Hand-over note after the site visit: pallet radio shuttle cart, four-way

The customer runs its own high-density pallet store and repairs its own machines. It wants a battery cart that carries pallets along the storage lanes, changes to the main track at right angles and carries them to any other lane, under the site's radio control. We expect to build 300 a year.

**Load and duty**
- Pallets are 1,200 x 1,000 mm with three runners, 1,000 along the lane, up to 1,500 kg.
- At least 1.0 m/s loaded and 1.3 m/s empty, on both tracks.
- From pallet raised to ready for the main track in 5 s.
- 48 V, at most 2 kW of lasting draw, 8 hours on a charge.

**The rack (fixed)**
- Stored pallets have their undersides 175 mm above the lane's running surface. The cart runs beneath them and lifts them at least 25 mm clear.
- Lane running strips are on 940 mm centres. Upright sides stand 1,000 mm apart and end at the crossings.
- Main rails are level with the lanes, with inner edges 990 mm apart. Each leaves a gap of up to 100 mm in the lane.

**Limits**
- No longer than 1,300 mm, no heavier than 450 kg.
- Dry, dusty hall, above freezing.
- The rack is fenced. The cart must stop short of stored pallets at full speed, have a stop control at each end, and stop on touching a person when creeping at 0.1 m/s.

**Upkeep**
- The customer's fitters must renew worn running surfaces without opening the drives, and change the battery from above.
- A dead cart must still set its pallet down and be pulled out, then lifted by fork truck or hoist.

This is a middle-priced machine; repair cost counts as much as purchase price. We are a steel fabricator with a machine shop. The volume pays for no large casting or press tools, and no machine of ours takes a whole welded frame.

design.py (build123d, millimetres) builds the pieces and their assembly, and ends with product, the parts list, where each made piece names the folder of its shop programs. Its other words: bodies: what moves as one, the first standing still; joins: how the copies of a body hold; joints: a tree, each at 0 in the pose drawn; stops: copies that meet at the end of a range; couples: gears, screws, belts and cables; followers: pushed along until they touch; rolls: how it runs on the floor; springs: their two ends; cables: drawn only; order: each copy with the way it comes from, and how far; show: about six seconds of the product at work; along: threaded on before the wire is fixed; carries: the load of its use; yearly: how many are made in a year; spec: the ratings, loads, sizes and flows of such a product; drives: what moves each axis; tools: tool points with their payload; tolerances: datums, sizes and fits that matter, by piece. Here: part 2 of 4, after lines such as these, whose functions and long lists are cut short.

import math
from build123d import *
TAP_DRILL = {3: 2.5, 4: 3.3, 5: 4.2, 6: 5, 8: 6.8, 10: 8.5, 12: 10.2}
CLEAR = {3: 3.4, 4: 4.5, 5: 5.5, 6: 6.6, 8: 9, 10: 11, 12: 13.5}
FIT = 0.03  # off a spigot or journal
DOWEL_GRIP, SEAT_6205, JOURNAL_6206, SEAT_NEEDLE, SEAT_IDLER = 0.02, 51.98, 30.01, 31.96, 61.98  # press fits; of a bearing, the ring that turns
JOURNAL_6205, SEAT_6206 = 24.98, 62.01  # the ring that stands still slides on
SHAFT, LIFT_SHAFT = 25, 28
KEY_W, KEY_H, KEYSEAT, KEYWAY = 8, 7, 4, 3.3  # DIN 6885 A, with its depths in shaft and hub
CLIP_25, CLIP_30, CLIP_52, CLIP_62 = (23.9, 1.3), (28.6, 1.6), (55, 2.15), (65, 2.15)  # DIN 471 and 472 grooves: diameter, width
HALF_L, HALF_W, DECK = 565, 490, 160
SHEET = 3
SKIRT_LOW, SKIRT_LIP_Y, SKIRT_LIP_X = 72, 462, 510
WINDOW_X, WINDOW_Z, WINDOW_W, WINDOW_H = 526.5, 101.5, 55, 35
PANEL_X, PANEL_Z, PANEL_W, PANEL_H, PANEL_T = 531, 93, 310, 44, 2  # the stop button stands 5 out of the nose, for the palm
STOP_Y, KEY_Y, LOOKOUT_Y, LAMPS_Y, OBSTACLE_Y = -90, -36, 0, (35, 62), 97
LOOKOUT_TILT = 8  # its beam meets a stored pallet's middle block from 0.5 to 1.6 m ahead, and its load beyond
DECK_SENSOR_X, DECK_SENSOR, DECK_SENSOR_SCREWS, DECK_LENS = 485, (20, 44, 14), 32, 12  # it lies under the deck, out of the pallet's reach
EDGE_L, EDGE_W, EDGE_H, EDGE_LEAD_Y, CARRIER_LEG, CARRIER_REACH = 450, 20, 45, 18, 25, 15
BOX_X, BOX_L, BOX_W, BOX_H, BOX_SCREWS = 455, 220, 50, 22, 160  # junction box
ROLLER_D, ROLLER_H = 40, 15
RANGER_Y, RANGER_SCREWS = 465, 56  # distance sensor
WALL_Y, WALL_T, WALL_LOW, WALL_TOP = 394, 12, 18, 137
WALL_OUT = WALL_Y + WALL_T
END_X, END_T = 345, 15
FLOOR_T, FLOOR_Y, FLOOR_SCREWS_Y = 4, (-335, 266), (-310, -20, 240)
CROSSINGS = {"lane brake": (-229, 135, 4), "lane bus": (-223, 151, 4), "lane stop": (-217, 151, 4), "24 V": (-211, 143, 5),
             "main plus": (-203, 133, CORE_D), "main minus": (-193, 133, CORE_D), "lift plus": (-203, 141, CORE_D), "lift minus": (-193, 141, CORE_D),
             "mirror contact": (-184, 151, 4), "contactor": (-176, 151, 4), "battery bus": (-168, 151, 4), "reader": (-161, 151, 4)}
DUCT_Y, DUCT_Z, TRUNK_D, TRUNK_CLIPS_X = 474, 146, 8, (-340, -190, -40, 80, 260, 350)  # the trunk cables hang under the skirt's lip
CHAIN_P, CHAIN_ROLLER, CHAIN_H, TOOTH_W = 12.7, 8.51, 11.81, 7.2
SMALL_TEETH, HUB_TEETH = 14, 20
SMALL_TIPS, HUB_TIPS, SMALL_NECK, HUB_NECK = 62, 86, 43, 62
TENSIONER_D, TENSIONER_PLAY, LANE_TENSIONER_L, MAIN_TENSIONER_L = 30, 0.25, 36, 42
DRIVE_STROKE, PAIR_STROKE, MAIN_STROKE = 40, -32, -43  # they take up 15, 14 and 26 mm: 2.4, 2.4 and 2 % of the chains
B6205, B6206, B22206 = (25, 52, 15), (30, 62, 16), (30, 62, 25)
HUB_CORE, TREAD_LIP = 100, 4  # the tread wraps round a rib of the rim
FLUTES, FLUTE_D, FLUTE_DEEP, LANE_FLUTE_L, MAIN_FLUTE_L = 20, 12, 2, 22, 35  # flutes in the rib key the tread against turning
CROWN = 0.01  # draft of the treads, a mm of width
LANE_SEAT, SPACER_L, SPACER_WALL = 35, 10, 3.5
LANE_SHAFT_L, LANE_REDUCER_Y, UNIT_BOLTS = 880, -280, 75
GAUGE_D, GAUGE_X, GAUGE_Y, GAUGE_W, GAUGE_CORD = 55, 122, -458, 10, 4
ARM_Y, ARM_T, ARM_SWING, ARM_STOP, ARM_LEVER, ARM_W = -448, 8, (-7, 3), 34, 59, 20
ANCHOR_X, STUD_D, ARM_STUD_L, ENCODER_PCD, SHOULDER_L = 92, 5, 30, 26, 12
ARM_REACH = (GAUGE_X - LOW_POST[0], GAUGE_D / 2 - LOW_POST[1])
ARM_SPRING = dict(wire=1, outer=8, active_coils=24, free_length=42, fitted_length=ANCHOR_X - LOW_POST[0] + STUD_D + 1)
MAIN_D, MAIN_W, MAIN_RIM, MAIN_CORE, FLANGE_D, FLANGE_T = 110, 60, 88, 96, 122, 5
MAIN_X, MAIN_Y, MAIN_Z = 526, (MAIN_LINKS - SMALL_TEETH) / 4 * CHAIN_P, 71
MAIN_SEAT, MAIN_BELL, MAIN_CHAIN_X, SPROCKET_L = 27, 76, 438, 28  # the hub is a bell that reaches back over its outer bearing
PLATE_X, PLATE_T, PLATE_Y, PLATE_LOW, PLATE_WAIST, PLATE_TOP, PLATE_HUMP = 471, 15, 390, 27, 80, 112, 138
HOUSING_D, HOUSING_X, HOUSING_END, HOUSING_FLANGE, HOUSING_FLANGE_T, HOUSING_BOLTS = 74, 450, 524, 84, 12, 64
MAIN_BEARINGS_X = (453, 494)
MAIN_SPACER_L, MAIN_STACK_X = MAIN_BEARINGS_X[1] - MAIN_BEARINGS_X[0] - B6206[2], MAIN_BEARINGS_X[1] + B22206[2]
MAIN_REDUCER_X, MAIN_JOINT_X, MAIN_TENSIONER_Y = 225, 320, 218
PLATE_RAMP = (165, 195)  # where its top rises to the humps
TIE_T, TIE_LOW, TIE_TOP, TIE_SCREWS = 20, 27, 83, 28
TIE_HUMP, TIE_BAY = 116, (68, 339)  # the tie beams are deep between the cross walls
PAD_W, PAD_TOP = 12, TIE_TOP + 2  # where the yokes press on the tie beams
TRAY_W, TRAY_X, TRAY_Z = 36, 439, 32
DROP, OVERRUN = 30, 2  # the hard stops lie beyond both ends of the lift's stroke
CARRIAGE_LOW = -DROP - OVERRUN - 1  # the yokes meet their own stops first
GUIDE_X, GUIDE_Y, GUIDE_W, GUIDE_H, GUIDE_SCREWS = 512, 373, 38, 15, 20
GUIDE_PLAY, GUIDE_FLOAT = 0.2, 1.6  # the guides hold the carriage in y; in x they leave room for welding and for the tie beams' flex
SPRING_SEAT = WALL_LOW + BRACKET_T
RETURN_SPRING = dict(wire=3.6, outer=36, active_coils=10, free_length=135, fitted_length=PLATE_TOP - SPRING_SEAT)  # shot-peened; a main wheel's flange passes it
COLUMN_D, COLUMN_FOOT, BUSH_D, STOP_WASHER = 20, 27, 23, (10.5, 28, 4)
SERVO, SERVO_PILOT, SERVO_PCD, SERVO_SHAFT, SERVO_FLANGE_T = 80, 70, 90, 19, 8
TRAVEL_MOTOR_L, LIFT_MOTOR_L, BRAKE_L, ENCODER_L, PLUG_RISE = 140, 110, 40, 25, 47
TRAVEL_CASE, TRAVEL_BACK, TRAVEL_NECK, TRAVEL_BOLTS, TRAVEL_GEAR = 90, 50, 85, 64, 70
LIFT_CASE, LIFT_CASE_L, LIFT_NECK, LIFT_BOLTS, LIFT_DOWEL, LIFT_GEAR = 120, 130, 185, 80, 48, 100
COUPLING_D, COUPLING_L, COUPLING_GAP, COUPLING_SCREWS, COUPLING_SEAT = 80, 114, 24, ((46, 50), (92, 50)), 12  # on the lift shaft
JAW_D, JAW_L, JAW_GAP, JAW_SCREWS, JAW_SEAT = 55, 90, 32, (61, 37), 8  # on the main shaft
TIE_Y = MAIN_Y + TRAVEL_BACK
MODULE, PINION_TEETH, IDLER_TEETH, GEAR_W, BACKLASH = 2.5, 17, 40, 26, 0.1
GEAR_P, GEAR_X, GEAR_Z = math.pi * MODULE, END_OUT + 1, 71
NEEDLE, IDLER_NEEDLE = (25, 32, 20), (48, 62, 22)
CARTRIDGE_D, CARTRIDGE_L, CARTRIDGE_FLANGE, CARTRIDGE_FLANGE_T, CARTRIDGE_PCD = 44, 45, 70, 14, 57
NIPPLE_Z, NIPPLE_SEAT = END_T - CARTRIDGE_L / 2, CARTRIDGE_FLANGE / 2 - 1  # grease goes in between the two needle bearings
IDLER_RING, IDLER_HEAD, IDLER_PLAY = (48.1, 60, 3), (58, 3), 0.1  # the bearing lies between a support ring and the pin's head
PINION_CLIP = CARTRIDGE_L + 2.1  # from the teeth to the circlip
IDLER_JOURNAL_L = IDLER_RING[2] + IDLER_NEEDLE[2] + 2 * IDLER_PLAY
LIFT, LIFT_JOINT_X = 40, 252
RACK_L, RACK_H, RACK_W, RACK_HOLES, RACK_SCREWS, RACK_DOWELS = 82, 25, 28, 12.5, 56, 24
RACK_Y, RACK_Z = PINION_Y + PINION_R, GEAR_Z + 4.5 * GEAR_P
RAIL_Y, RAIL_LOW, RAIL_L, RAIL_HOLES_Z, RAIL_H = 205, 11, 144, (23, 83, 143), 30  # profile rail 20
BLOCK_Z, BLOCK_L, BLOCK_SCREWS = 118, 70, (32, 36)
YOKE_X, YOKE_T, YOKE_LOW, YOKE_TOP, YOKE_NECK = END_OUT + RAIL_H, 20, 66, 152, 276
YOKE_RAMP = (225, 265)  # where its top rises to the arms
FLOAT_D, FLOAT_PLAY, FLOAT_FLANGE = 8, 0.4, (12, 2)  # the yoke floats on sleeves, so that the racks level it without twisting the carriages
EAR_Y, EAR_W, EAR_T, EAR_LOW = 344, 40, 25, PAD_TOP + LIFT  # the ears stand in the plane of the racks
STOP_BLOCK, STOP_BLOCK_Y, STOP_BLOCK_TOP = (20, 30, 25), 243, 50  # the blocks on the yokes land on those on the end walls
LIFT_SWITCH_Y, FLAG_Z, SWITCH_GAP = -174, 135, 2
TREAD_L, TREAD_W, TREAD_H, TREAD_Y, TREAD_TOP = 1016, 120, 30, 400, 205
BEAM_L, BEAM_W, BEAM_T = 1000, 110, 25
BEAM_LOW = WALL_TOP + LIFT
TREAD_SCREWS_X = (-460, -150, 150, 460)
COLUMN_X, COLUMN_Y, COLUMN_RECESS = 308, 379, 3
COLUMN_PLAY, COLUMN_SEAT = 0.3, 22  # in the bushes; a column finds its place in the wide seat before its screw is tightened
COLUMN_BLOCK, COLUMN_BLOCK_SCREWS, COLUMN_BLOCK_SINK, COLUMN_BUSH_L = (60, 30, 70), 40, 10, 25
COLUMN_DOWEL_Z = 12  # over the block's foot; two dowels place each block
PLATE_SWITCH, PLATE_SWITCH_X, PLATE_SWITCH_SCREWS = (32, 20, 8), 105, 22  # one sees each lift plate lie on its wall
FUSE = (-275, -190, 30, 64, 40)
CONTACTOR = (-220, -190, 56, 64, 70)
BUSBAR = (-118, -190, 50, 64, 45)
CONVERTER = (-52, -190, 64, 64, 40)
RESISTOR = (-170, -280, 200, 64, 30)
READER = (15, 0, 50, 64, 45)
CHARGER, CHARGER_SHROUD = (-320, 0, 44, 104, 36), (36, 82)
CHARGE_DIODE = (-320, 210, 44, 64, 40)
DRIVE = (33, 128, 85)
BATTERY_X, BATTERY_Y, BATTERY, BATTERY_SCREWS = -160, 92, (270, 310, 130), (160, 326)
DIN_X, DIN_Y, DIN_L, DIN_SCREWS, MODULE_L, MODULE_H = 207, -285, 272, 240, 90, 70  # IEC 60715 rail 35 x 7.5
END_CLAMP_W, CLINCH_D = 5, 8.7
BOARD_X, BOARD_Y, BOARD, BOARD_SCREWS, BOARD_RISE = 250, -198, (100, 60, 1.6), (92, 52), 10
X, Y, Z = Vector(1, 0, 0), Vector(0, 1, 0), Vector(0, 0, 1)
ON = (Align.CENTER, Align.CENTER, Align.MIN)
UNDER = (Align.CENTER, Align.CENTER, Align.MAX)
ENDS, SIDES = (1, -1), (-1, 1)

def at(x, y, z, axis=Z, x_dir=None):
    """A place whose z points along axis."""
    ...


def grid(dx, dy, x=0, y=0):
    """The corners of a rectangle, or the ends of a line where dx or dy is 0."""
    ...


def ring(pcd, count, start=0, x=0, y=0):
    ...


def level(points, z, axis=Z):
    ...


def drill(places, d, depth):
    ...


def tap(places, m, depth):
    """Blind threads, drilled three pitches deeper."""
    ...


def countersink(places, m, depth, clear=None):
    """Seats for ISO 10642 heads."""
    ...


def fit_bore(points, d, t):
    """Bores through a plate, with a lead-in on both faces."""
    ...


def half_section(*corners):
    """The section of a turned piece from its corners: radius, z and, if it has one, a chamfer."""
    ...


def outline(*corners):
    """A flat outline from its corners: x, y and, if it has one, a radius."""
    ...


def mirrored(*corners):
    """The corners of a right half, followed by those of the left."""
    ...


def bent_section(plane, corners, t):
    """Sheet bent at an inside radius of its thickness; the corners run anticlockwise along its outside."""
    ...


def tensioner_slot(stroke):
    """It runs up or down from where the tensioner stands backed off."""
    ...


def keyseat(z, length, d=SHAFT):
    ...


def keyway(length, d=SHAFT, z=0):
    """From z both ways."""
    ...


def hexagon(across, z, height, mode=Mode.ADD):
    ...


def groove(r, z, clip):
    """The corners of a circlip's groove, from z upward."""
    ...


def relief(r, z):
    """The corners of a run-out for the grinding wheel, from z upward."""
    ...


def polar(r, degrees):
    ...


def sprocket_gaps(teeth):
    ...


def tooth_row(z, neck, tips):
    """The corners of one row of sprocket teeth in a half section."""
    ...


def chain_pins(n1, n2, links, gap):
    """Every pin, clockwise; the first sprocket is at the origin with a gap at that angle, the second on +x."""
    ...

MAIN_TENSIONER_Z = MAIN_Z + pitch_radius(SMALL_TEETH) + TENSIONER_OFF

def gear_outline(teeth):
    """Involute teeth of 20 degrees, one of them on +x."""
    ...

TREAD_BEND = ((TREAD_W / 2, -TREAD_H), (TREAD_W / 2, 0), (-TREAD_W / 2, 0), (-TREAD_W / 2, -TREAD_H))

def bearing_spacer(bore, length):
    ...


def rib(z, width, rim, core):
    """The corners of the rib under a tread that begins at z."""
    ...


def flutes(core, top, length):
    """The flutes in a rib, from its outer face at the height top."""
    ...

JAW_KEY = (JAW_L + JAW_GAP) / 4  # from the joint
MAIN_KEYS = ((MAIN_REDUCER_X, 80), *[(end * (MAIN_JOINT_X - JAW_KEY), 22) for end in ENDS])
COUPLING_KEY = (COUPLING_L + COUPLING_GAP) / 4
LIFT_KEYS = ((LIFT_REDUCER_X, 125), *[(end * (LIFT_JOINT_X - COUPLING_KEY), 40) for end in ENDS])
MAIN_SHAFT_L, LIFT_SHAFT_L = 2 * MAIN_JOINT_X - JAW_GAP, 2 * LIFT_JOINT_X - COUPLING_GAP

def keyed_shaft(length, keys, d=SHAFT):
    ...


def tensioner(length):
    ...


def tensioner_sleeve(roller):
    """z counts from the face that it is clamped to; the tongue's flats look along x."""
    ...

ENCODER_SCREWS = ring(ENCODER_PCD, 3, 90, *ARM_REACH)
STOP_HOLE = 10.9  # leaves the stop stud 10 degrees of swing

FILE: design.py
def make_measuring_arm():
    with BuildPart() as arm:
        with BuildSketch():
            Circle(12)
            with Locations(ARM_REACH):
                Circle(19)
            make_hull()
            with Locations((0, ARM_LEVER / 2 + 3)):
                RectangleRounded(ARM_W, ARM_LEVER + 14, 4)
        extrude(amount=ARM_T)
        drill([at(0, 0, ARM_T)], 8, ARM_T)
        drill([at(*ARM_REACH, ARM_T)], 15, ARM_T)
        drill([at(*(polar(ARM_STOP, 90 + sum(ARM_SWING) / 2) + ARM_T * Z))], STOP_HOLE, ARM_T)
        drill([at(0, ARM_LEVER, ARM_T)], STUD_D, ARM_T)  # the spring's stud
        countersink(level(ENCODER_SCREWS, ARM_T), 3, ARM_T)
    return arm.part


GAUGE_HUB_D, GAUGE_HUB_L, GAUGE_SCREW_Z = 16, 17, 13.5


def make_measuring_wheel():
    with BuildPart() as wheel:
        revolve(half_section((3, 0, 0.3), (25, 0, 0.5), (25, GAUGE_W, 0.5), (GAUGE_HUB_D / 2, GAUGE_W),
                             (GAUGE_HUB_D / 2, GAUGE_HUB_L, 0.5), (3, GAUGE_HUB_L)))
        with Locations((0, 0, GAUGE_W / 2)):
            Torus((GAUGE_D - GAUGE_CORD) / 2, GAUGE_CORD / 2, mode=Mode.SUBTRACT)
        drill(level(ring(29, 6, 30), GAUGE_W), 12, GAUGE_W)
        drill([at(GAUGE_HUB_D / 2, 0, GAUGE_SCREW_Z, X)], 3, GAUGE_HUB_D / 2)
    return wheel.part


def spring_room(spring):
    with BuildPart() as coil:
        Cylinder(spring["outer"] / 2, spring["fitted_length"], align=ON)
        Cylinder(spring["outer"] / 2 - spring["wire"], spring["fitted_length"], align=ON, mode=Mode.SUBTRACT)
    return coil.part


def make_arm_spring():
    eye = ARM_SPRING["outer"] - 2 * ARM_SPRING["wire"]
    inset = (eye + ARM_SPRING["wire"]) / 2
    with BuildPart() as spring:
        add(spring_room(ARM_SPRING))
        drill([at(0, eye, z, Y) for z in (inset, ARM_SPRING["fitted_length"] - inset)], eye, 2 * eye)  # the hooks' eyes
    return spring.part


# ---------------------------------------------------------------- wheel carriage

TIE_SCREWS_Z = [z for _, z in grid(0, TIE_SCREWS, y=(TRAY_Z + TIE_TOP) / 2)]
TIE_HOLES = [(side * (TIE_Y + TIE_T / 2), z) for side in SIDES for z in TIE_SCREWS_Z]


def make_wheel_plate():
    """Its outer face is on top; countersunk screws centre it on the tie beams' ends."""
    with BuildPart() as plate:
        with BuildSketch():
            add(outline(*mirrored((PLATE_Y, PLATE_LOW, 5), (PLATE_Y, PLATE_TOP), (TIE_Y + 5, PLATE_TOP), (TIE_Y - 15, PLATE_HUMP, 10),
                                  (PLATE_RAMP[1], PLATE_HUMP, 10), (PLATE_RAMP[0], PLATE_WAIST, 20))))
            with Locations(*grid(2 * MAIN_TENSIONER_Y, 0, y=MAIN_TENSIONER_Z)):
                add(tensioner_slot(MAIN_STROKE), mode=Mode.SUBTRACT)
        extrude(amount=PLATE_T)
        countersink(level(TIE_HOLES, PLATE_T), 12, PLATE_T)
        for side in SIDES:
            fit_bore([(side * MAIN_Y, MAIN_Z)], HOUSING_D, PLATE_T)
            drill(level(grid(HOUSING_BOLTS, HOUSING_BOLTS, side * MAIN_Y, MAIN_Z), PLATE_T), 8, PLATE_T)
            tap([at(y, PLATE_TOP, PLATE_T / 2, Y) for y, _ in grid(GUIDE_SCREWS, 0, side * GUIDE_Y)], 8, 17)
    return plate.part


def tie_outline(end):
    tray, near, far, rise = TRAY_X - TRAY_W / 2 - 5, GEAR_X + (GEAR_W - PAD_W) / 2, GEAR_X + (GEAR_W + PAD_W) / 2, TIE_HUMP - TIE_TOP
    return outline(*mirrored((tray - 10, TIE_LOW), (tray, TRAY_Z, 10), (end, TRAY_Z), (end, TIE_TOP), (far + 4, TIE_TOP), (far, PAD_TOP),
                             (near, PAD_TOP), (near - 4, TIE_TOP), (TIE_BAY[1], TIE_TOP, 10), (TIE_BAY[1] - rise, TIE_HUMP, 10),
                             (TIE_BAY[0] + rise, TIE_HUMP, 10), (TIE_BAY[0], TIE_TOP, 10)))


def make_tie_beam():
    with BuildPart() as tie:
        extrude(tie_outline(PLATE_X), amount=TIE_T, dir=Z)
        tap([at(end * PLATE_X, z, TIE_T / 2, end * X) for end in ENDS for z in TIE_SCREWS_Z], 12, 18)
        tap([at(end * TRAY_X, TRAY_Z, TIE_T / 2, -Y) for end in ENDS], 5, 10)
    return tie.part


def make_motor_tie_beam():
    with BuildPart() as tie:
        add(make_tie_beam())
        drill(level(grid(TRAVEL_BOLTS, TRAVEL_BOLTS, MAIN_REDUCER_X, MAIN_Z), TIE_T), CLEAR[8], TIE_T)
    return tie.part


TRAY_HOLES = grid(0, 2 * TIE_Y + TIE_T)


def make_chain_tray():
    """It closes the main chain off from below, and keeps a slack run off the cross rails."""
    with BuildPart() as tray:
        with BuildSketch():
            RectangleRounded(TRAY_W, 2 * (TIE_Y + TIE_T), 3)
            with Locations(*TRAY_HOLES):
                Circle(CLEAR[5] / 2, mode=Mode.SUBTRACT)
        extrude(amount=SHEET)
    return tray.part


HOUSING_CORNERS = 108


def make_axle_housing():
    """z counts outward from the wheel plate's inner face."""
    r, bore, start = (HOUSING_D - FIT) / 2, SEAT_6206 / 2, HOUSING_X - PLATE_X
    shoulder, clip, end = MAIN_BEARINGS_X[0] - PLATE_X, MAIN_STACK_X - PLATE_X, HOUSING_END - PLATE_X
    with BuildPart() as housing:
        revolve(half_section((27.5, start, 0.5), (r, start, 1), (r, -HOUSING_FLANGE_T), (HOUSING_CORNERS / 2, -HOUSING_FLANGE_T),
                             (HOUSING_CORNERS / 2, 0), (r, 0), (r, end, 1), (bore, end, 0.5),
                             *reversed(groove(bore, clip, CLIP_62)), (bore, shoulder), (27.5, shoulder)))
        Box(HOUSING_FLANGE, HOUSING_FLANGE, 3 * end, mode=Mode.INTERSECT)
        drill(level(grid(HOUSING_BOLTS, HOUSING_BOLTS), 0), CLEAR[8], HOUSING_FLANGE_T)
    return housing.part


def make_main_spacer():
    return bearing_spacer(B6206[0], MAIN_SPACER_L)


def make_housing_spacer():
    """It holds the outer rings apart, against the shoulder and the circlip."""
    return bearing_spacer(B6206[1] - 2 * SPACER_WALL - 0.1, MAIN_SPACER_L)


SPROCKET_SHOULDER = MAIN_CHAIN_X + TOOTH_W / 2
IDLE_AXLE_X = SPROCKET_SHOULDER - SPROCKET_L
AXLE_KEYS = ((MAIN_X + MAIN_SEAT / 2, 22), (SPROCKET_SHOULDER - SPROCKET_L / 2, 22), (MAIN_JOINT_X + JAW_KEY, 22))  # wheel, sprocket, coupling


def main_axle(tail, keys):
    """z counts outward from the wheel's shoulder."""
    r, bore, end = (SHAFT - FIT) / 2, JOURNAL_6206 / 2, MAIN_SEAT - 0.5
    collar, shoulder = MAIN_STACK_X - MAIN_X, SPROCKET_SHOULDER - MAIN_X
    with BuildPart() as axle:
        revolve(half_section((0, tail - MAIN_X), (r, tail - MAIN_X, 1), (r, shoulder), (bore, shoulder, 1),
                             *groove(bore, MAIN_BEARINGS_X[0] - CLIP_30[1] - MAIN_X, CLIP_30), (bore, collar), (19, collar, 0.5),
                             (19, 0, 0.5), (r, 0), (r, end, 1), (0, end)))
        tap([at(0, 0, end)], 12, 25)
        for x, length in keys:
            keyseat(x - MAIN_X, length)
    return axle.part


def make_driven_axle():
    return main_axle(MAIN_JOINT_X + JAW_GAP / 2, AXLE_KEYS)


def make_idle_axle():
    return main_axle(IDLE_AXLE_X, AXLE_KEYS[:2])


MAIN_TREAD_Z = MAIN_SEAT - MAIN_W


def make_main_hub():
    """z counts outward from the axle's shoulder."""
    start = MAIN_TREAD_Z - FLANGE_T
    with BuildPart() as hub:
        revolve(half_section((SHAFT / 2, 0, 1), (MAIN_BELL / 2, 0), (MAIN_BELL / 2, start, 1), (FLANGE_D / 2, start, 1), (FLANGE_D / 2, MAIN_TREAD_Z, 2),
                             (MAIN_RIM / 2, MAIN_TREAD_Z), *rib(MAIN_TREAD_Z, MAIN_W, MAIN_RIM, MAIN_CORE), (MAIN_RIM / 2, MAIN_SEAT),
                             (SHAFT / 2, MAIN_SEAT, 0.5)))
        add(flutes(MAIN_CORE, MAIN_SEAT - TREAD_LIP, MAIN_FLUTE_L), mode=Mode.SUBTRACT)
        keyway(MAIN_SEAT)
    return hub.part


def make_main_tread():
    shoulder = MAIN_D / 2 - CROWN * MAIN_W / 2
    with BuildPart() as tread:
        with BuildSketch(Plane.XZ):
            add(outline((MAIN_RIM / 2, 0), (shoulder, 0), (MAIN_D / 2, MAIN_W / 2), (shoulder, MAIN_W, 3), (MAIN_RIM / 2, MAIN_W),
                        *reversed(rib(0, MAIN_W, MAIN_RIM, MAIN_CORE))))
        revolve()
        add(flutes(MAIN_CORE, MAIN_W - TREAD_LIP, MAIN_FLUTE_L))
    return tread.part


def make_main_shaft():
    return keyed_shaft(MAIN_SHAFT_L, MAIN_KEYS)


def make_main_tensioner():
    return tensioner(MAIN_TENSIONER_L)


def make_main_tensioner_sleeve():
    return tensioner_sleeve(MAIN_TENSIONER_L)


def make_guide_column():
    r, stop, top = COLUMN_D / 2, PLATE_TOP + CARRIAGE_LOW - SPRING_SEAT, PLATE_TOP + GUIDE_H - SPRING_SEAT
    with BuildPart() as column:
        revolve(half_section((0, 0), (COLUMN_FOOT / 2, 0, 0.5), (COLUMN_FOOT / 2, stop, 1), (r, stop), (r, top, 1), (0, top)))
        tap([at(0, 0, top), at(0, 0, 0, -Z)], 10, 22)
    return column.part


GUIDE_HOLES = grid(0, GUIDE_SCREWS, PLATE_X + PLATE_T / 2 - GUIDE_X)


def make_guide_block():
    heel, toe = PLATE_X - GUIDE_X, RETURN_SPRING["outer"] / 2 + 1.5
    with BuildPart() as block:
        with BuildSketch():
            with Locations((heel, 0)):
                Rectangle(toe - heel, GUIDE_W, align=(Align.MIN, Align.CENTER))
            SlotOverall(COLUMN_D + GUIDE_FLOAT, COLUMN_D + GUIDE_PLAY, mode=Mode.SUBTRACT)
        extrude(amount=GUIDE_H)
        drill(level(GUIDE_HOLES, GUIDE_H), CLEAR[8], GUIDE_H)
    return block.part


def make_return_spring():
    return spring_room(RETURN_SPRING)


# ---------------------------------------------------------------- lift

def make_lift_shaft():
    return keyed_shaft(LIFT_SHAFT_L, LIFT_KEYS, LIFT_SHAFT)


PINION_KEY = (LIFT_JOINT_X + COUPLING_KEY, 40)
DRIVE_TAIL, RETURN_TAIL = LIFT_JOINT_X + COUPLING_GAP / 2, GEAR_X - PINION_CLIP - 4


def shaft_pinion(tail, keys):
    """z counts outward from the teeth's inner face."""
    r = (SHAFT - FIT) / 2
    with BuildPart() as pinion:
        extrude(gear_outline(PINION_TEETH), amount=GEAR_W, dir=Z)
        revolve(half_section((0, tail - GEAR_X), (r, tail - GEAR_X, 1), *groove(r, -PINION_CLIP - CLIP_25[1], CLIP_25),
                             *relief(r, -2)[:3], (0, 0)))
        for x, length in keys:
            keyseat(x - GEAR_X, length)
    return pinion.part


def make_drive_pinion():
    return shaft_pinion(DRIVE_TAIL, [PINION_KEY])


def make_return_pinion():
    return shaft_pinion(RETURN_TAIL, [])


def make_pinion_housing():
    """z counts outward from the end wall's inner face."""
    r, bore, start = (CARTRIDGE_D - FIT) / 2, SEAT_NEEDLE / 2, END_T - CARTRIDGE_L
    with BuildPart() as housing:
        revolve(half_section((bore, start, 0.5), (r, start, 1), (r, -CARTRIDGE_FLANGE_T), (CARTRIDGE_FLANGE / 2, -CARTRIDGE_FLANGE_T, 0.5),
                             (CARTRIDGE_FLANGE / 2, 0, 0.5), (r, 0), (r, END_T, 1), (bore, END_T, 0.5)))
        drill(level(ring(CARTRIDGE_PCD, 4, 45), 0), CLEAR[6], CARTRIDGE_FLANGE_T)
        drill([at(CARTRIDGE_FLANGE / 2, 0, NIPPLE_Z, X)], 10, CARTRIDGE_FLANGE / 2 - NIPPLE_SEAT)
        drill([at(NIPPLE_SEAT, 0, NIPPLE_Z, X)], 6, 8)
        drill([at(NIPPLE_SEAT, 0, NIPPLE_Z, X)], TAP_DRILL[6], NIPPLE_SEAT)
    return housing.part


def make_idler_gear():
    with BuildPart() as gear:
        extrude(gear_outline(IDLER_TEETH), amount=GEAR_W, dir=Z)
        fit_bore([(0, 0)], SEAT_IDLER, GEAR_W)
    return gear.part


def make_idler_pin():
    """z counts outward from the end wall's outer face."""
    r, journal, spigot, (head, head_t) = (SHAFT - FIT) / 2, (IDLER_NEEDLE[0] - FIT) / 2, END_T - 0.5, IDLER_HEAD
    with BuildPart() as pin:
        revolve(half_section((0, -spigot), (r, -spigot, 1), (r, 0), (journal, 0, 1), (journal, IDLER_JOURNAL_L), (head / 2, IDLER_JOURNAL_L),
                             (head / 2, IDLER_JOURNAL_L + head_t, 0.5), (0, IDLER_JOURNAL_L + head_t)))
        tap([at(0, 0, -spigot, -Z)], 12, 25)
    return pin.part


def make_rack():
    """It lies along x with its teeth toward +y and its pitch line on the x axis; one gap is a quarter pitch off the middle."""
    slope, half = math.tan(math.radians(20)), GEAR_P / 4 + BACKLASH / 2
    with BuildPart() as rack:
        with BuildSketch():
            with Locations((0, MODULE)):
                Rectangle(RACK_L, RACK_H, align=(Align.CENTER, Align.MAX))
            with Locations(*[((k + 0.25) * GEAR_P, 0) for k in range(-6, 6)]):
                add(outline(*mirrored((half - 1.25 * MODULE * slope, -1.25 * MODULE), (half + MODULE * slope, MODULE))), mode=Mode.SUBTRACT)
        extrude(amount=RACK_W / 2, both=True)
        drill(level(grid(RACK_SCREWS, 0, y=-RACK_HOLES), RACK_W / 2), 8, RACK_W)
        drill(level(grid(RACK_DOWELS, 0, y=-RACK_HOLES), RACK_W / 2), 6 - DOWEL_GRIP, RACK_W)
    return rack.part


def make_yoke():
    tip, low, high = EAR_Y + EAR_W, EAR_LOW + 2, BEAM_LOW - 5
    with BuildPart() as yoke:
        extrude(outline(*mirrored((YOKE_NECK, YOKE_LOW, 10), (YOKE_NECK, low, 16), (tip, low, 3), (tip, high, 3), (YOKE_RAMP[1], high, 20),
                                  (YOKE_RAMP[0], YOKE_TOP, 30))), amount=YOKE_T, dir=Z)
        drill([at(LIFT_SWITCH_Y, FLAG_Z, YOKE_T)], 10 - DOWEL_GRIP, YOKE_T)
        for side in SIDES:
            sleeves = level(grid(*BLOCK_SCREWS, side * RAIL_Y, BLOCK_Z), YOKE_T)
            drill(sleeves, FLOAT_D + FLOAT_PLAY, YOKE_T)
            drill(sleeves, FLOAT_FLANGE[0] + 1, FLOAT_FLANGE[1] + 0.1)
            drill(level(grid(0, RACK_SCREWS, side * (RACK_Y + RACK_HOLES), RACK_Z), YOKE_T), CLEAR[8], YOKE_T)
            drill(level(grid(0, RACK_DOWELS, side * (RACK_Y + RACK_HOLES), RACK_Z), YOKE_T), 6 - DOWEL_GRIP, YOKE_T)
    return yoke.part


def make_yoke_ear():
    with BuildPart() as ear:
        Box(EAR_T, EAR_W, BEAM_LOW - EAR_LOW, align=ON)
    return ear.part


def make_stop_block():
    with BuildPart() as block:
        Box(*STOP_BLOCK, align=ON)
    return block.part


COLUMN_SINK = 11


def make_lift_beam():
    columns = grid(2 * COLUMN_X, 0, y=COLUMN_Y - TREAD_Y)
    with BuildPart() as beam:
        with BuildSketch(Plane.YZ):
            RectangleRounded(BEAM_W, BEAM_T, 1, align=(Align.CENTER, Align.MIN))
        extrude(amount=BEAM_L / 2, both=True)
        drill(level(columns, BEAM_T), CLEAR[10], BEAM_T)
        drill(level(columns, BEAM_T), 18, COLUMN_SINK)
        drill(level(columns, 0, -Z), COLUMN_SEAT, COLUMN_RECESS)
        tap([at(x, 0, BEAM_T) for x in TREAD_SCREWS_X], 4, 10)
    return beam.part


def make_tread_plate():
    with BuildPart() as plate:
        extrude(bent_section(Plane.YZ, TREAD_BEND, SHEET), amount=TREAD_L / 2, both=True)
        countersink([at(x, 0, 0) for x in TREAD_SCREWS_X], 4, SHEET, 4.8)
    return plate.part


COLUMN_LOW = WALL_TOP - COLUMN_BLOCK[2] - OVERRUN


def make_lift_column():
    r, length = (COLUMN_D - COLUMN_PLAY) / 2, BEAM_LOW + COLUMN_RECESS - COLUMN_LOW
    with BuildPart() as column:
        revolve(half_section((0, 0), (r, 0, 1), (r, length, 0.5), (0, length)))
        tap([at(0, 0, length), at(0, 0, 0, -Z)], 10, 22)
    return column.part


def make_column_block():
    back, (width, depth, height) = WALL_Y - COLUMN_Y, COLUMN_BLOCK
    with BuildPart() as block:
        with Locations((0, back, 0)):
            Box(width, depth, height, align=(Align.CENTER, Align.MAX, Align.MIN))
        drill([at(0, 0, height)], BUSH_D, height)
        chamfer(block.edges().filter_by(GeomType.CIRCLE), 0.5)
        holes = [at(x, back - depth, height / 2, -Y) for x, _ in grid(COLUMN_BLOCK_SCREWS, 0)]
        drill(holes, CLEAR[8], depth)
        drill(holes, 14, COLUMN_BLOCK_SINK)
        drill([at(x, back - depth, COLUMN_DOWEL_Z, -Y) for x, _ in grid(COLUMN_BLOCK_SCREWS, 0)], 6 + FIT, depth)
    return block.part


def make_brake_board():
    with BuildPart() as board:
        Box(*BOARD, align=ON)
        drill(level(grid(*BOARD_SCREWS), BOARD[2]), 3.2, BOARD[2])
    return board.part


# ---------------------------------------------------------------- standard parts

def turned(*corners):
    with BuildPart() as part:
        revolve(half_section(*corners))
    return part.part


def make_screw(size):
    """A hexagon socket screw by its name, such as ISO4762 M8x20."""
    standard, thread = size.split(" M")
    m, length = map(int, thread.split("x"))
    key = {3: 2, 4: 2.5, 5: 3, 6: 4, 8: 5, 10: 6, 12: 8}[m]
    if standard == "ISO4762":
        r, top, key = {4: 3.5, 5: 4.25, 6: 5, 8: 6.5, 10: 8}[m], m, {4: 3, 5: 4, 6: 5, 8: 6, 10: 8}[m]
        head = ((m / 2, 0), (r, 0), (r, top, m / 10))
    elif standard == "ISO7380":
        r, top = {3: 2.85, 4: 3.8, 5: 4.75, 6: 5.25, 8: 7, 10: 8.75}[m], 0.55 * m
        head = ((m / 2, 0), (r, 0), (r, 0.15 * top), (0.9 * r, 0.4 * top), (0.42 * r + 0.3, top))
    elif standard == "ISO10642":
        top, head = 0, ((m / 2, -0.62 * m), (1.12 * m, 0))
    else:
        top, head, key = 0, ((m / 2, 0),), m / 2
    with BuildPart() as screw:
        revolve(half_section((0, -length), (m / 2, -length, m / 10), *head, (0, top)))
        hexagon(key, top - 0.4 * m, m, Mode.SUBTRACT)
    return screw.part


def make_bolt(size):
    """An M8 hexagon bolt by its name, such as ISO4017 M8x20."""
    length = int(size.split("x")[1])
    with BuildPart() as bolt:
        revolve(half_section((0, -length), (4, -length, 0.6), (4, 0), (0, 0)))
        hexagon(13, 0, 5.3)
    return bolt.part


GREASE_NIPPLE_D = 6  # thread, major diameter
GREASE_NIPPLE_DEEP = 5.5  # length of the thread
GREASE_NIPPLE_AF = 7  # hexagon, across flats
GREASE_NIPPLE_BODY = 3  # height of the hexagon
GREASE_NIPPLE_ANGLE = 0  # the head's lean from the thread's axis
GREASE_NIPPLE_Z = 3  # height at which the head's axis leaves the thread's
GREASE_NIPPLE_OUT = 0  # along the head's axis to its foot
GREASE_NIPPLE_HEAD = 6.5  # diameter of the head's bead, which the coupler grips


def make_grease_nipple_nipple():
    lean = math.radians(GREASE_NIPPLE_ANGLE)
    along = (math.sin(lean), 0, math.cos(lean))
    with BuildPart() as nipple:
        Cylinder(GREASE_NIPPLE_D / 2, GREASE_NIPPLE_DEEP, align=(Align.CENTER, Align.CENTER, Align.MAX))
        chamfer(nipple.edges().group_by(Axis.Z)[0], 0.6)
        with BuildSketch():
            RegularPolygon(GREASE_NIPPLE_AF / 2, 6, major_radius=False, rotation=30)  # a flat faces +x
        extrude(amount=GREASE_NIPPLE_BODY)
        with BuildSketch(Plane(origin=(0, 0, GREASE_NIPPLE_Z), x_dir=(along[2], 0, -along[0]), z_dir=(0, -1, 0))):  # half the head
            f = GREASE_NIPPLE_OUT
            Polygon((0, 0), (3, 0), (3, f), (2.45, f + 1.4), (2.45, f + 2.8), (GREASE_NIPPLE_HEAD / 2, f + 3.8), (GREASE_NIPPLE_HEAD / 2, f + 4.9), (1.6, f + 7.5), (0, f + 7.5), align=None)
        revolve(axis=Axis((0, 0, GREASE_NIPPLE_Z), along))
        with Locations(Plane(origin=(0, 0, GREASE_NIPPLE_Z), x_dir=(along[2], 0, -along[0]), z_dir=along).offset(GREASE_NIPPLE_OUT + 7.5)):
            Cylinder(1, 1, mode=Mode.SUBTRACT)
            with Locations((0, 0, -0.9)):
                Sphere(0.9)  # the ball that closes it
        with Locations((0, 0, -GREASE_NIPPLE_DEEP)):
            Cylinder(1.25, GREASE_NIPPLE_DEEP + GREASE_NIPPLE_Z, align=(Align.CENTER, Align.CENTER, Align.MIN), mode=Mode.SUBTRACT)
    return nipple.part


def make_battery_nut():
    return turned((3, -0.9), (CLINCH_D / 2, -0.9), (CLINCH_D / 2, 0), (5.5, 0), (5.5, 4), (3, 4))


def make_yoke_sleeve():
    r, flange, neck = FLOAT_D / 2, FLOAT_FLANGE[0] / 2, YOKE_T - FLOAT_FLANGE[1]
    return turned((2.65, 0), (r, 0, 0.3), (r, neck), (flange, neck), (flange, YOKE_T), (2.65, YOKE_T))


def make_trunk_clip():
    hang = DECK - SHEET - DUCT_Z
    with BuildPart() as clip:
        Box(20, 16, 1.5, align=UNDER)
        with BuildSketch(Plane.YZ):
            with Locations((0, -hang / 2)):
                Rectangle(4, hang)
            with Locations((0, -hang)):
                Circle(TRUNK_D / 2 + 1.5)
                Circle(TRUNK_D / 2, mode=Mode.SUBTRACT)
                Rectangle(TRUNK_D, 4, align=(Align.MIN, Align.CENTER), mode=Mode.SUBTRACT)
        extrude(amount=5, both=True)
    return clip.part


def make_washer(bore, outside, t):
    return turned((bore / 2, 0), (outside / 2, 0), (outside / 2, t), (bore / 2, t))


def make_bush(bore, outside, length):
    return turned((bore / 2, 0, 0.5), (outside / 2, 0, 0.5), (outside / 2, length, 0.5), (bore / 2, length, 0.5))


def make_nut(m, across, height):
    with BuildPart() as nut:
        hexagon(across, 0, height)
        drill([at(0, 0, height)], m, height)
    return nut.part


def make_dowel(d, length):
    return turned((0, 0), (d / 2, 0, d / 10), (d / 2, length, d / 10), (0, length))


PULL_THREAD_L = 12


def make_pull_dowel():
    with BuildPart() as dowel:
        add(make_dowel(10, 30))
        tap([at(0, 0, 0, -Z)], 6, PULL_THREAD_L)
    return dowel.part


def make_key(length):
    with BuildPart() as key:
        with BuildSketch():
            SlotOverall(length, KEY_W)
        extrude(amount=KEY_H)
    return key.part


def make_circlip(seat, edge, t):
    """An open ring from its groove's diameter to its free edge's."""
    with BuildPart() as clip:
        with BuildSketch():
            Circle(max(seat, edge) / 2)
            Circle(min(seat, edge) / 2, mode=Mode.SUBTRACT)
            Rectangle(seat, seat / 7, align=(Align.MIN, Align.CENTER), mode=Mode.SUBTRACT)
            with Locations(*[polar((seat + edge) / 4, side * 14) for side in SIDES]):
                Circle(1, mode=Mode.SUBTRACT)
        extrude(amount=t)
    return clip.part


def race(bearing):
    return (bearing[0] + 0.32 * (bearing[1] - bearing[0])) / 2


def make_inner_ring(bearing):
    bore, _, width = bearing
    return turned((bore / 2, 0, 0.6), (race(bearing), 0), (race(bearing), width), (bore / 2, width, 0.6))


def make_outer_ring(bearing):
    _, outside, width = bearing
    lip, r = race(bearing) + 0.05, outside / 2
    return turned((lip, 0.3), (r - 4, 0.3), (r - 4, 0), (r, 0, 0.6), (r, width, 0.6), (r - 4, width), (r - 4, width - 0.3), (lip, width - 0.3))


def make_standoff(m, across, length, stud):
    with BuildPart() as standoff:
        hexagon(across, 0, length)
        Cylinder(m / 2, stud, align=UNDER)
        drill([at(0, 0, length)], m, 2 * m)
    return standoff.part


def make_clinch_stud():
    return turned((0, 0), (STUD_D / 2, 0), (STUD_D / 2, ARM_STUD_L, 0.5), (0, ARM_STUD_L))


def make_hook_nut():
    with BuildPart() as nut:
        hexagon(8, 0, 4.7)
        revolve(half_section((0, 4.7), (3.75, 4.7), (3.2, 6.2), (0, 6.2)))
        drill([at(0, 0, 6.2)], STUD_D, 6.2)
    return nut.part

def make_shoulder_screw():
    with BuildPart() as screw:
        revolve(half_section((0, -11), (3, -11, 0.6), (3, 0), (3.98, 0), (3.98, SHOULDER_L), (6.5, SHOULDER_L), (6.5, SHOULDER_L + 5.5, 0.5),
                             (0, SHOULDER_L + 5.5)))
        hexagon(4, SHOULDER_L + 2, 4, Mode.SUBTRACT)
    return screw.part


def make_gauge_tyre():
    with BuildPart() as tyre:
        Torus((GAUGE_D - GAUGE_CORD) / 2, GAUGE_CORD / 2)
    return tyre.part


def make_chain(n1, n2, links, gap):
    with BuildPart() as inner:
        with BuildSketch(Plane.XY.offset(3.875), Plane.XY.offset(-5.65)):
            SlotCenterToCenter(CHAIN_P, CHAIN_H)
        extrude(amount=1.775)
        with Locations(*grid(CHAIN_P, 0)):
            Cylinder(CHAIN_ROLLER / 2, 7.75)
            Cylinder(2.35, 17, mode=Mode.SUBTRACT)
    with BuildPart() as outer:
        with BuildSketch(Plane.XY.offset(5.7), Plane.XY.offset(-7.25)):
            SlotCenterToCenter(CHAIN_P, CHAIN_H)
        extrude(amount=1.55)
        with Locations(*grid(CHAIN_P, 0)):
            Cylinder(2.225, 17)
    pins = chain_pins(n1, n2, links, gap)
    places = [Location(Plane((a + b) / 2, x_dir=b - a, z_dir=Z)) for a, b in zip(pins, pins[1:] + pins[:1])]
    return Part(Compound([(outer if k % 2 else inner).part.solid().moved(place) for k, place in enumerate(places)]).wrapped)


SPROCKET_SCREW_Z = 14


def make_main_sprocket():
    end = SPROCKET_L - TOOTH_W / 2
    with BuildPart() as sprocket:
        revolve(half_section((SHAFT / 2, -TOOTH_W / 2, 0.5), *tooth_row(0, SMALL_NECK, SMALL_TIPS)[1:], (SMALL_NECK / 2, end, 1), (SHAFT / 2, end)))
        extrude(sprocket_gaps(SMALL_TEETH), amount=TOOTH_W, both=True, mode=Mode.SUBTRACT)
        keyway(end)
        drill([at(SMALL_NECK / 2, 0, SPROCKET_SCREW_Z, X)], 6, SMALL_NECK / 2 - SHAFT / 2)
    return sprocket.part


COUPLING_HOLES = [at(COUPLING_SEAT, y, z, X) for pitches in COUPLING_SCREWS for z, y in grid(*pitches)]
JAW_HOLES = [at(JAW_SEAT, y, z, X) for z, y in grid(*JAW_SCREWS)]


def jaw_coupling(d, length, gap, bores, holes, m):
    shell = (length - gap) / 2 + 0.5
    with BuildPart() as coupling:
        Cylinder(d / 2, length)
        for bore, align in zip(bores, (UNDER, ON)):
            Cylinder(bore / 2, length / 2, align=align, mode=Mode.SUBTRACT)
        with Locations(*[(d / 2 - 0.5, 0, end * (length - shell) / 2) for end in ENDS]):
            Box(d, d, shell, mode=Mode.SUBTRACT)
        drill(holes, m, d)
    return coupling.part


def jaw_cap(d, length, gap, bore, holes, m, head):
    holes = [place for place in holes if place.position.Z > 0]
    with BuildPart() as cap:
        revolve(half_section((bore / 2, gap / 2), (d / 2, gap / 2), (d / 2, length / 2), (bore / 2, length / 2)))
        with Locations((0.5 - d / 2, 0, 0)):
            Box(d, d, length, mode=Mode.SUBTRACT)
        keyway(length, bore)
        drill(holes, CLEAR[m], d)
        drill([place * Pos(0, 0, d) for place in holes], head, d)
    return cap.part


def make_coupling_base():
    """The lift shaft comes from -z, the pinion from +z."""
    return jaw_coupling(COUPLING_D, COUPLING_L, COUPLING_GAP, (LIFT_SHAFT, SHAFT), COUPLING_HOLES, 8)


def make_coupling_cap(bore):
    return jaw_cap(COUPLING_D, COUPLING_L, COUPLING_GAP, bore, COUPLING_HOLES, 8, 13.5)


def make_jaw_coupling():
    return jaw_coupling(JAW_D, JAW_L, JAW_GAP, (SHAFT, SHAFT), JAW_HOLES, 6)


def make_jaw_coupling_cap():
    return jaw_cap(JAW_D, JAW_L, JAW_GAP, SHAFT, JAW_HOLES, 6, 10.5)


UNIT_FLANGE_T, UNIT_SCREW_Z = 8, 21


def make_bearing_unit_housing():
    with BuildPart() as housing:
        with BuildSketch():
            Circle(30)
            with Locations(*grid(UNIT_BOLTS, 0)):
                Circle(10)
            make_hull()
        extrude(amount=UNIT_FLANGE_T)
        Cylinder(27, 16, align=ON)
        revolve(half_section((0, 0), (17.05, 0), (17.05, 3), (19.05, 3), (19.05, 13), (17.05, 13), (17.05, 16), (0, 16)), mode=Mode.SUBTRACT)
        drill(level(grid(UNIT_BOLTS, 0), UNIT_FLANGE_T), CLEAR[8], UNIT_FLANGE_T)
    return housing.part


def make_bearing_unit_ring():
    with BuildPart() as inner:
        revolve(half_section((SHAFT / 2, 1), (17, 1), (17, 3.05), (19, 3.05), (19, 12.95), (17, 12.95), (17, 25.5, 0.5), (SHAFT / 2, 25.5)))
        drill([at(17, 0, UNIT_SCREW_Z, X)], 5, 6)
    return inner.part


def rail_section(play):
    w, n, h = 10 + play, 7.3 + play, 17.5 + play
    return outline(*mirrored((w, -play), (w, 7.9), (n, 10.2), (n, 11.9), (w, 14), (w, h - 0.9), (w - 0.9, h)))


def make_profile_rail():
    """Its seat is y = 0, and it runs along z."""
    holes = [at(0, 17.5, z - RAIL_LOW, Y) for z in RAIL_HOLES_Z]
    with BuildPart() as rail:
        extrude(rail_section(0), amount=RAIL_L, dir=Z)
        drill(holes, 6, 17.5)
        drill(holes, 9.5, 8.5)
    return rail.part


def make_rail_carriage():
    with BuildPart() as carriage:
        with Locations((0, 4.6, 0)):
            Box(44, RAIL_H - 4.6, 48, align=(Align.CENTER, Align.MIN, Align.CENTER))
            Box(42.6, 24, BLOCK_L, align=(Align.CENTER, Align.MIN, Align.CENTER))
        extrude(rail_section(0.1), amount=40, both=True, mode=Mode.SUBTRACT)
        drill([at(x, RAIL_H, z, Y) for x, z in grid(*BLOCK_SCREWS)], 5, 6)
    return carriage.part


def make_roller_sleeve():
    return turned((4.1, 0), (7, 0), (7, 4), (9, 4), (9, 11), (7, 11), (7, ROLLER_H), (4.1, ROLLER_H))


def make_roller_tyre():
    return turned((7.05, 1), (ROLLER_D / 2, 1, 1.5), (ROLLER_D / 2, ROLLER_H - 1, 1.5), (7.05, ROLLER_H - 1), (7.05, 11.05), (9.05, 11.05),
                  (9.05, 3.95), (7.05, 3.95))


# ---------------------------------------------------------------- gear motors

PLUG_Y = 16
SERVO_SCREWS = ring(SERVO_PCD, 4, 45)


def servo_body(z, length):
    """A length of the motor's section from z backward, relieved for the flange screws."""
    with BuildSketch(Plane.XY.offset(z)) as section:
        Rectangle(SERVO, SERVO)
        with Locations(*grid(SERVO, SERVO)):
            RectangleRounded(29, 29, 6, mode=Mode.SUBTRACT)
    extrude(section.sketch, amount=length, dir=-Z)


def servo_plug(y, z, length):
    with Locations((PLUG_RISE - 0.5, y, z)):
        Box(15, 16, length, align=ON)


def make_motor_stator(length):
    with BuildPart() as stator:
        with BuildSketch():
            RectangleRounded(SERVO, SERVO, 5)
        extrude(amount=-SERVO_FLANGE_T)
        Cylinder((SERVO_PILOT - FIT) / 2, 3, align=ON)
        servo_body(-SERVO_FLANGE_T, length - SERVO_FLANGE_T)
        servo_plug(-PLUG_Y, -length, 28)
        revolve(half_section((0, 3), (10.05, 3), (10.05, -14), (21, -14), (21, 10 - length), (6.05, 10 - length), (6.05, -length), (0, -length)),
                mode=Mode.SUBTRACT)
        drill(level(SERVO_SCREWS, 0), CLEAR[6], SERVO_FLANGE_T)
    return stator.part


def make_motor_rotor(length):
    tail = -length - BRAKE_L - 12
    with BuildPart() as rotor:
        revolve(half_section((0, 35), (SERVO_SHAFT / 2, 35, 1), (SERVO_SHAFT / 2, 3), (10, 3), (10, -14.1), (20.5, -14.1), (20.5, 10.1 - length),
                             (6, 10.1 - length), (6, tail), (0, tail)))
        with Locations((9, 0, 20)):
            Box(6, 6, 25)
    return rotor.part


def make_motor_brake():
    with BuildPart() as brake:
        servo_body(0, BRAKE_L)
        drill([at(0, 0, 0)], 12.1, BRAKE_L)
    return brake.part


def make_motor_encoder():
    with BuildPart() as encoder:
        servo_body(0, ENCODER_L)
        chamfer(encoder.edges().group_by(Axis.Z)[0], 1.5)
        servo_plug(PLUG_Y, -ENCODER_L, 20)
        drill([at(0, 0, 0)], 12.1, 14)
    return encoder.part


def reducer_case(size, length, back, neck, neck_d, gear, bore=SHAFT):
    """The output runs along z; the motor's flange is at x = neck."""
    with BuildPart() as case:
        with Locations((-back, 0, 0)):
            Box(back + size / 2, size, length, align=(Align.MIN, Align.CENTER, Align.CENTER))
        chamfer(case.edges().filter_by(Axis.Z), 3)
        with Locations(at(neck, 0, 0, X)):
            Box(SERVO, SERVO, 12, align=UNDER)
            Cylinder(min(neck_d, SERVO_PILOT + 6) / 2, neck, align=UNDER)
        with Locations(at(0, 0, 0, X)):
            Cylinder(neck_d / 2, neck - 22, align=ON)
        Cylinder(bore / 2 + 7.55, length, mode=Mode.SUBTRACT)
        Cylinder(gear / 2 + 0.5, 30.2, mode=Mode.SUBTRACT)
        drill([at(neck, 0, 0, X)], 32.1, neck)
        drill([at(neck, 0, 0, X)], SERVO_PILOT, 4)
        drill([at(neck - 15, 0, 0, X)], 38.1, 6)
        drill([at(neck, y, z, X) for y, z in SERVO_SCREWS], 6, 12)
    return case.part


TRAVEL_FIXING = [at(-TRAVEL_BACK, y, z, -X) for y, z in grid(TRAVEL_BOLTS, TRAVEL_BOLTS)]
LIFT_FIXING = level(grid(LIFT_BOLTS, LIFT_BOLTS), LIFT_CASE_L / 2)


def make_travel_reducer_case():
    with BuildPart() as case:
        add(reducer_case(TRAVEL_CASE, TRAVEL_CASE, TRAVEL_BACK, TRAVEL_NECK, SERVO_PILOT + 6, TRAVEL_GEAR))
        drill(TRAVEL_FIXING, 8, 16)
    return case.part


def make_lift_reducer_case():
    with BuildPart() as case:
        add(reducer_case(LIFT_CASE, LIFT_CASE_L, LIFT_CASE / 2, LIFT_NECK, 100, LIFT_GEAR, LIFT_SHAFT))
        drill(LIFT_FIXING, 10, 22)
        drill([at(-LIFT_DOWEL, 0, LIFT_CASE_L / 2)], 10, 22)
    return case.part


def make_reducer_input(neck, gear):
    tip = neck - gear / 2 - 0.2
    with BuildPart() as pinion:
        revolve(half_section((SERVO_SHAFT / 2, 5, 0.5), (16, 5), (16, 15.05), (19, 15.05), (19, 20.95), (16, 20.95), (16, tip, 12), (0, tip), (0, 36),
                             (SERVO_SHAFT / 2, 36)))
        with Locations((6.15, 0, 20)):
            Box(12.3, 6, 32, mode=Mode.SUBTRACT)
    return pinion.part


def make_reducer_output(size, gear, bore=SHAFT):
    with BuildPart() as output:
        Cylinder(bore / 2 + 7.5, size - 1)
        Cylinder(gear / 2, 30)
        Cylinder(bore / 2, size, mode=Mode.SUBTRACT)
        keyway(size, bore)
    return output.part


# ---------------------------------------------------------------- electrics

FOOT = 4  # thickness of a unit's screw flange


def footed(width, length, height):
    """A case with a screw flange at each end."""
    Box(width, length + 12, FOOT, align=ON)
    Box(width, length - 12, height, align=ON)
    drill(level(grid(0, length), FOOT), CLEAR[4], FOOT)


def studs(points, z, d=8, height=10):
    with Locations(*level(points, z)):
        Cylinder(d / 2, height, align=UNDER)


FUSE_STUDS, CONTACTOR_STUDS, BUSBAR_STUDS = 34, 26, (30, 36)
FEEDS = {"lane": -15, "lift": 0, "main": 15}  # x of each drive's pair of outlets on the busbar block
POLES = {pole: CROSSINGS[f"main {pole}"][0] - BUSBAR[1] for pole in ("plus", "minus")}  # y of its two rows


def make_studded_unit(unit):
    """A case with a terminal stud at each end."""
    with BuildPart() as case:
        footed(*unit[2:4], unit[4] - 10)
        studs(grid(0, FUSE_STUDS), unit[4], 10)
    return case.part


def make_braking_resistor():
    with BuildPart() as resistor:
        footed(*RESISTOR[2:])
        with Locations((0, 0, RESISTOR[4])):
            with GridLocations(0, 8, 1, 5):
                Box(RESISTOR[2], 4, 10, mode=Mode.SUBTRACT)  # cooling ribs
    return resistor.part


def make_contactor():
    with BuildPart() as contactor:
        footed(*CONTACTOR[2:4], 12)
        Cylinder(26, CONTACTOR[4] - 10, align=ON)
        studs(grid(0, CONTACTOR_STUDS), CONTACTOR[4], 10)
    return contactor.part


def make_busbar_block():
    with BuildPart() as block:
        footed(*BUSBAR[2:4], BUSBAR[4] - 10)
        studs(grid(BUSBAR_STUDS[0], 0, y=BUSBAR_STUDS[1] / 2), BUSBAR[4], 10)
        studs([(x, y) for x in FEEDS.values() for y in POLES.values()], BUSBAR[4])
    return block.part


def make_converter():
    with BuildPart() as converter:
        footed(*CONVERTER[2:])
        with Locations((0, 0, CONVERTER[4])):
            with GridLocations(0, 6, 1, 5):
                Box(CONVERTER[2], 3, 16, mode=Mode.SUBTRACT)
    return converter.part


def make_code_reader():
    with BuildPart() as reader:
        footed(*READER[2:])
        Cylinder(15, FLOOR_T - 1, align=UNDER)
    return reader.part


def make_charging_contacts():
    """Its poles are drawn in; over the charging plate they come out by 15."""
    with BuildPart() as contacts:
        footed(*CHARGER[2:])
        with BuildSketch():
            RectangleRounded(*CHARGER_SHROUD, 3)
        extrude(amount=-FLOOR_T - 1)
        with Locations(*grid(0, 44)):
            Box(20, 24, FLOOR_T + 2, align=UNDER)
    return contacts.part


def make_charge_diode():
    with BuildPart() as module:
        footed(*CHARGE_DIODE[2:])
    return module.part


def make_servo_drive():
    width, length, height = DRIVE
    with BuildPart() as drive:
        footed(width, length, height - 8)
        with Locations((0, 0, height)):
            Box(22, length - 14, 8, align=UNDER)  # plugs
        with Locations((-width / 2, 0, FOOT + 4)):
            with GridLocations(0, 10, 1, 11):
                Box(8, 5, height, align=ON, mode=Mode.SUBTRACT)  # cooling ribs
    return drive.part


BATTERY_POLES_X, BATTERY_POLE_Z = (FUSE[0], BUSBAR[0] + BUSBAR_STUDS[0] / 2, CONVERTER[0], -140), 125  # plus, minus, auxiliary outlet, bus


def make_battery():
    width, length, height = BATTERY
    with BuildPart() as battery:
        Box(*BATTERY, align=ON)
        fillet(battery.edges().filter_by(Axis.Z), 8)
        Box(width - 30, BATTERY_SCREWS[1] + 16, FOOT, align=ON)
        drill(level(grid(*BATTERY_SCREWS), FOOT), CLEAR[6], FOOT)
        with Locations(*[at(x - BATTERY_X, -length / 2, BATTERY_POLE_Z - WALL_LOW, -Y) for x in BATTERY_POLES_X],
                       at(-width / 2, CHARGE_DIODE[1] + FUSE_STUDS / 2 - BATTERY_Y, BATTERY_POLE_Z - WALL_LOW, -X)):
            Cylinder(9, 10, align=ON)  # plugs
        with Locations(*level(grid(0, 200), height)):
            Box(120, 22, 6, align=ON)  # handles
    return battery.part


DIN_H = 7.5


def make_mounting_rail():
    with BuildPart() as rail:
        with BuildSketch(Plane.YZ):
            add(outline(*mirrored((13.5, 0), (13.5, DIN_H - 1), (17.5, DIN_H - 1), (17.5, DIN_H), (12.5, DIN_H), (12.5, 1))))
        extrude(amount=DIN_L / 2, both=True)
        drill(level(grid(DIN_SCREWS, 0), 1), CLEAR[4], 1)
    return rail.part


def make_rail_module(width):
    with BuildPart() as module:
        with BuildSketch(Plane.YZ):
            add(outline(*mirrored((17.5, 0), (17.5, -1.05), (17, -1.05), (17.8, -4), (MODULE_L / 2, -4), (MODULE_L / 2, 45), (32, 45), (32, MODULE_H, 2))))
        extrude(amount=width / 2, both=True)
    return module.part


def make_rail_end_clamp():
    with BuildPart() as clamp:
        add(make_rail_module(END_CLAMP_W))
        Box(END_CLAMP_W, 48, 56, mode=Mode.INTERSECT)
    return clamp.part


def make_gauge_encoder():
    with BuildPart() as encoder:
        revolve(half_section((3.02, 3), (7.48, 3), (7.48, 0), (18, 0), (18, -18, 1), (0, -18), (0, -12.1), (8.1, -12.1), (8.1, -5.9), (3.02, -5.9)))
        drill(level(ring(ENCODER_PCD, 3, 90), 0), 3, 6)
    return encoder.part


def make_gauge_encoder_shaft():
    with BuildPart() as shaft:
        revolve(half_section((0, -12), (8, -12), (8, -6), (3, -6), (3, 26, 0.4), (0, 26)))
        with Locations((3, 0, 26)):
            Box(1, 6, 20, mode=Mode.SUBTRACT)  # flat
    return shaft.part


SWITCH_TAIL, CARRIAGE_SWITCH_REACH = 35, WALL_OUT - GUIDE_Y - GUIDE_W / 2 - SWITCH_GAP


def make_inductive_switch(reach):
    with BuildPart() as switch:
        revolve(half_section((0, -reach), (6, -reach, 0.5), (6, SWITCH_TAIL, 1), (0, SWITCH_TAIL)))
        hexagon(17, 0, 4)
    return switch.part


def make_plate_switch():
    """It lies on the wall, and its face looks along +y."""
    with BuildPart() as switch:
        Box(*PLATE_SWITCH, align=ON)
        chamfer(switch.edges().filter_by(Axis.Z), 1)
        drill(level(grid(PLATE_SWITCH_SCREWS, 0), PLATE_SWITCH[2]), CLEAR[4], PLATE_SWITCH[2])
    return switch.part


SENSOR_L, LAMP_L, CONTACTS_L, STUD_L = 35, 26, 47, 16


def make_barrel_sensor():
    return turned((0, -SENSOR_L), (9, -SENSOR_L, 1), (9, 0), (11, 0), (11, 2, 1), (0, 2))


def make_lookout_sensor():
    """Its barrel is locked in a ball mount, and leans toward +y."""
    with BuildPart() as sensor:
        revolve(half_section((0, -STUD_L), (11, -STUD_L, 1), (11, 0), (15, 0), (15, 8, 2), (0, 8)))
        with Locations(Rot(-LOOKOUT_TILT, 0, 0)):
            Cylinder(9, 28, align=ON)
    return sensor.part


def make_deck_sensor():
    with BuildPart() as sensor:
        Box(*DECK_SENSOR, align=UNDER)
        Cylinder(DECK_LENS / 2 - 0.5, SHEET - 1, align=ON)
        drill(level(grid(0, DECK_SENSOR_SCREWS), 0), 4, 9)
    return sensor.part


def make_lamp():
    return turned((0, -LAMP_L), (8, -LAMP_L, 0.5), (8, 0), (9, 0), (9, 2, 0.5), (5.2, 2), (5.2, 3.8, 1.5), (0, 3.8))


def make_stop_button():
    with BuildPart() as button:
        revolve(half_section((0, -13), (11, -13), (11, 0), (14.75, 0), (14.75, 11, 1), (9, 11), (9, 20), (15, 20, 1.5), (15, 39), (0, 39)))
        fillet(button.edges().sort_by(Axis.Z)[-1], 9)
    return button.part


def make_reset_button():
    return turned((0, -13), (11, -13), (11, 0), (14.75, 0), (14.75, 11, 1), (11.5, 11), (11.5, 10), (0, 10))


def make_key_switch():
    """Its key is drawn out, as it is in service."""
    with BuildPart() as switch:
        revolve(half_section((0, -13), (11, -13), (11, 0), (15, 0), (15, 9, 1), (9.5, 9), (9.5, 18, 1), (0, 18)))
        with Locations((0, 0, 18)):
            Box(2.5, 9, 16, align=UNDER, mode=Mode.SUBTRACT)
    return switch.part


def make_contact_block():
    with BuildPart() as block:
        revolve(half_section((11, -PANEL_T), (14.5, -PANEL_T), (14.5, -19), (0, -19), (0, -14), (11, -14)))
        with Locations((0, 0, -19)):
            Box(38, 20, CONTACTS_L - 19, align=UNDER)
    return block.part


def make_aerial():
    return turned((0, -STUD_L), (11, -STUD_L, 1), (11, 0), (15, 0), (15, 32, 4), (0, 32))


def make_service_socket():
    return turned((0, -STUD_L), (11, -STUD_L, 1), (11, 0), (14, 0), (14, 12, 1), (0, 12))


def make_safety_edge():
    with BuildPart() as edge:
        with BuildSketch(Plane.YZ):
            add(outline(*mirrored((EDGE_W / 2, 0), (EDGE_W / 2, EDGE_H, 9))))
        extrude(amount=EDGE_L / 2, both=True)
    return edge.part


PORTS_Y = (STOP_Y, KEY_Y, LOOKOUT_Y, *LAMPS_Y, OBSTACLE_Y)


def make_junction_box():
    with BuildPart() as box:
        Box(BOX_W, BOX_L, BOX_H, align=UNDER)
        fillet(box.edges().filter_by(Axis.Z), 3)
        drill(level(grid(0, BOX_SCREWS), 0), 4, 9)
        studs([(0, y) for y in PORTS_Y], -BOX_H, 10, 6)
    return box.part


RANGER_W, RANGER_H = 42, 44


def make_distance_sensor():
    with BuildPart() as sensor:
        Box(RANGER_SCREWS + 10, 24, FOOT, align=ON)
        Box(RANGER_W, 24, RANGER_H, align=ON)
        drill(level(grid(RANGER_SCREWS, 0), FOOT), CLEAR[4], FOOT)
        with Locations(*[at(x, 12, WINDOW_Z - SKIRT_LOW, Y) for x in (-9, 9)]):
            Cylinder(7, 3, align=ON)  # lenses
    return sensor.part
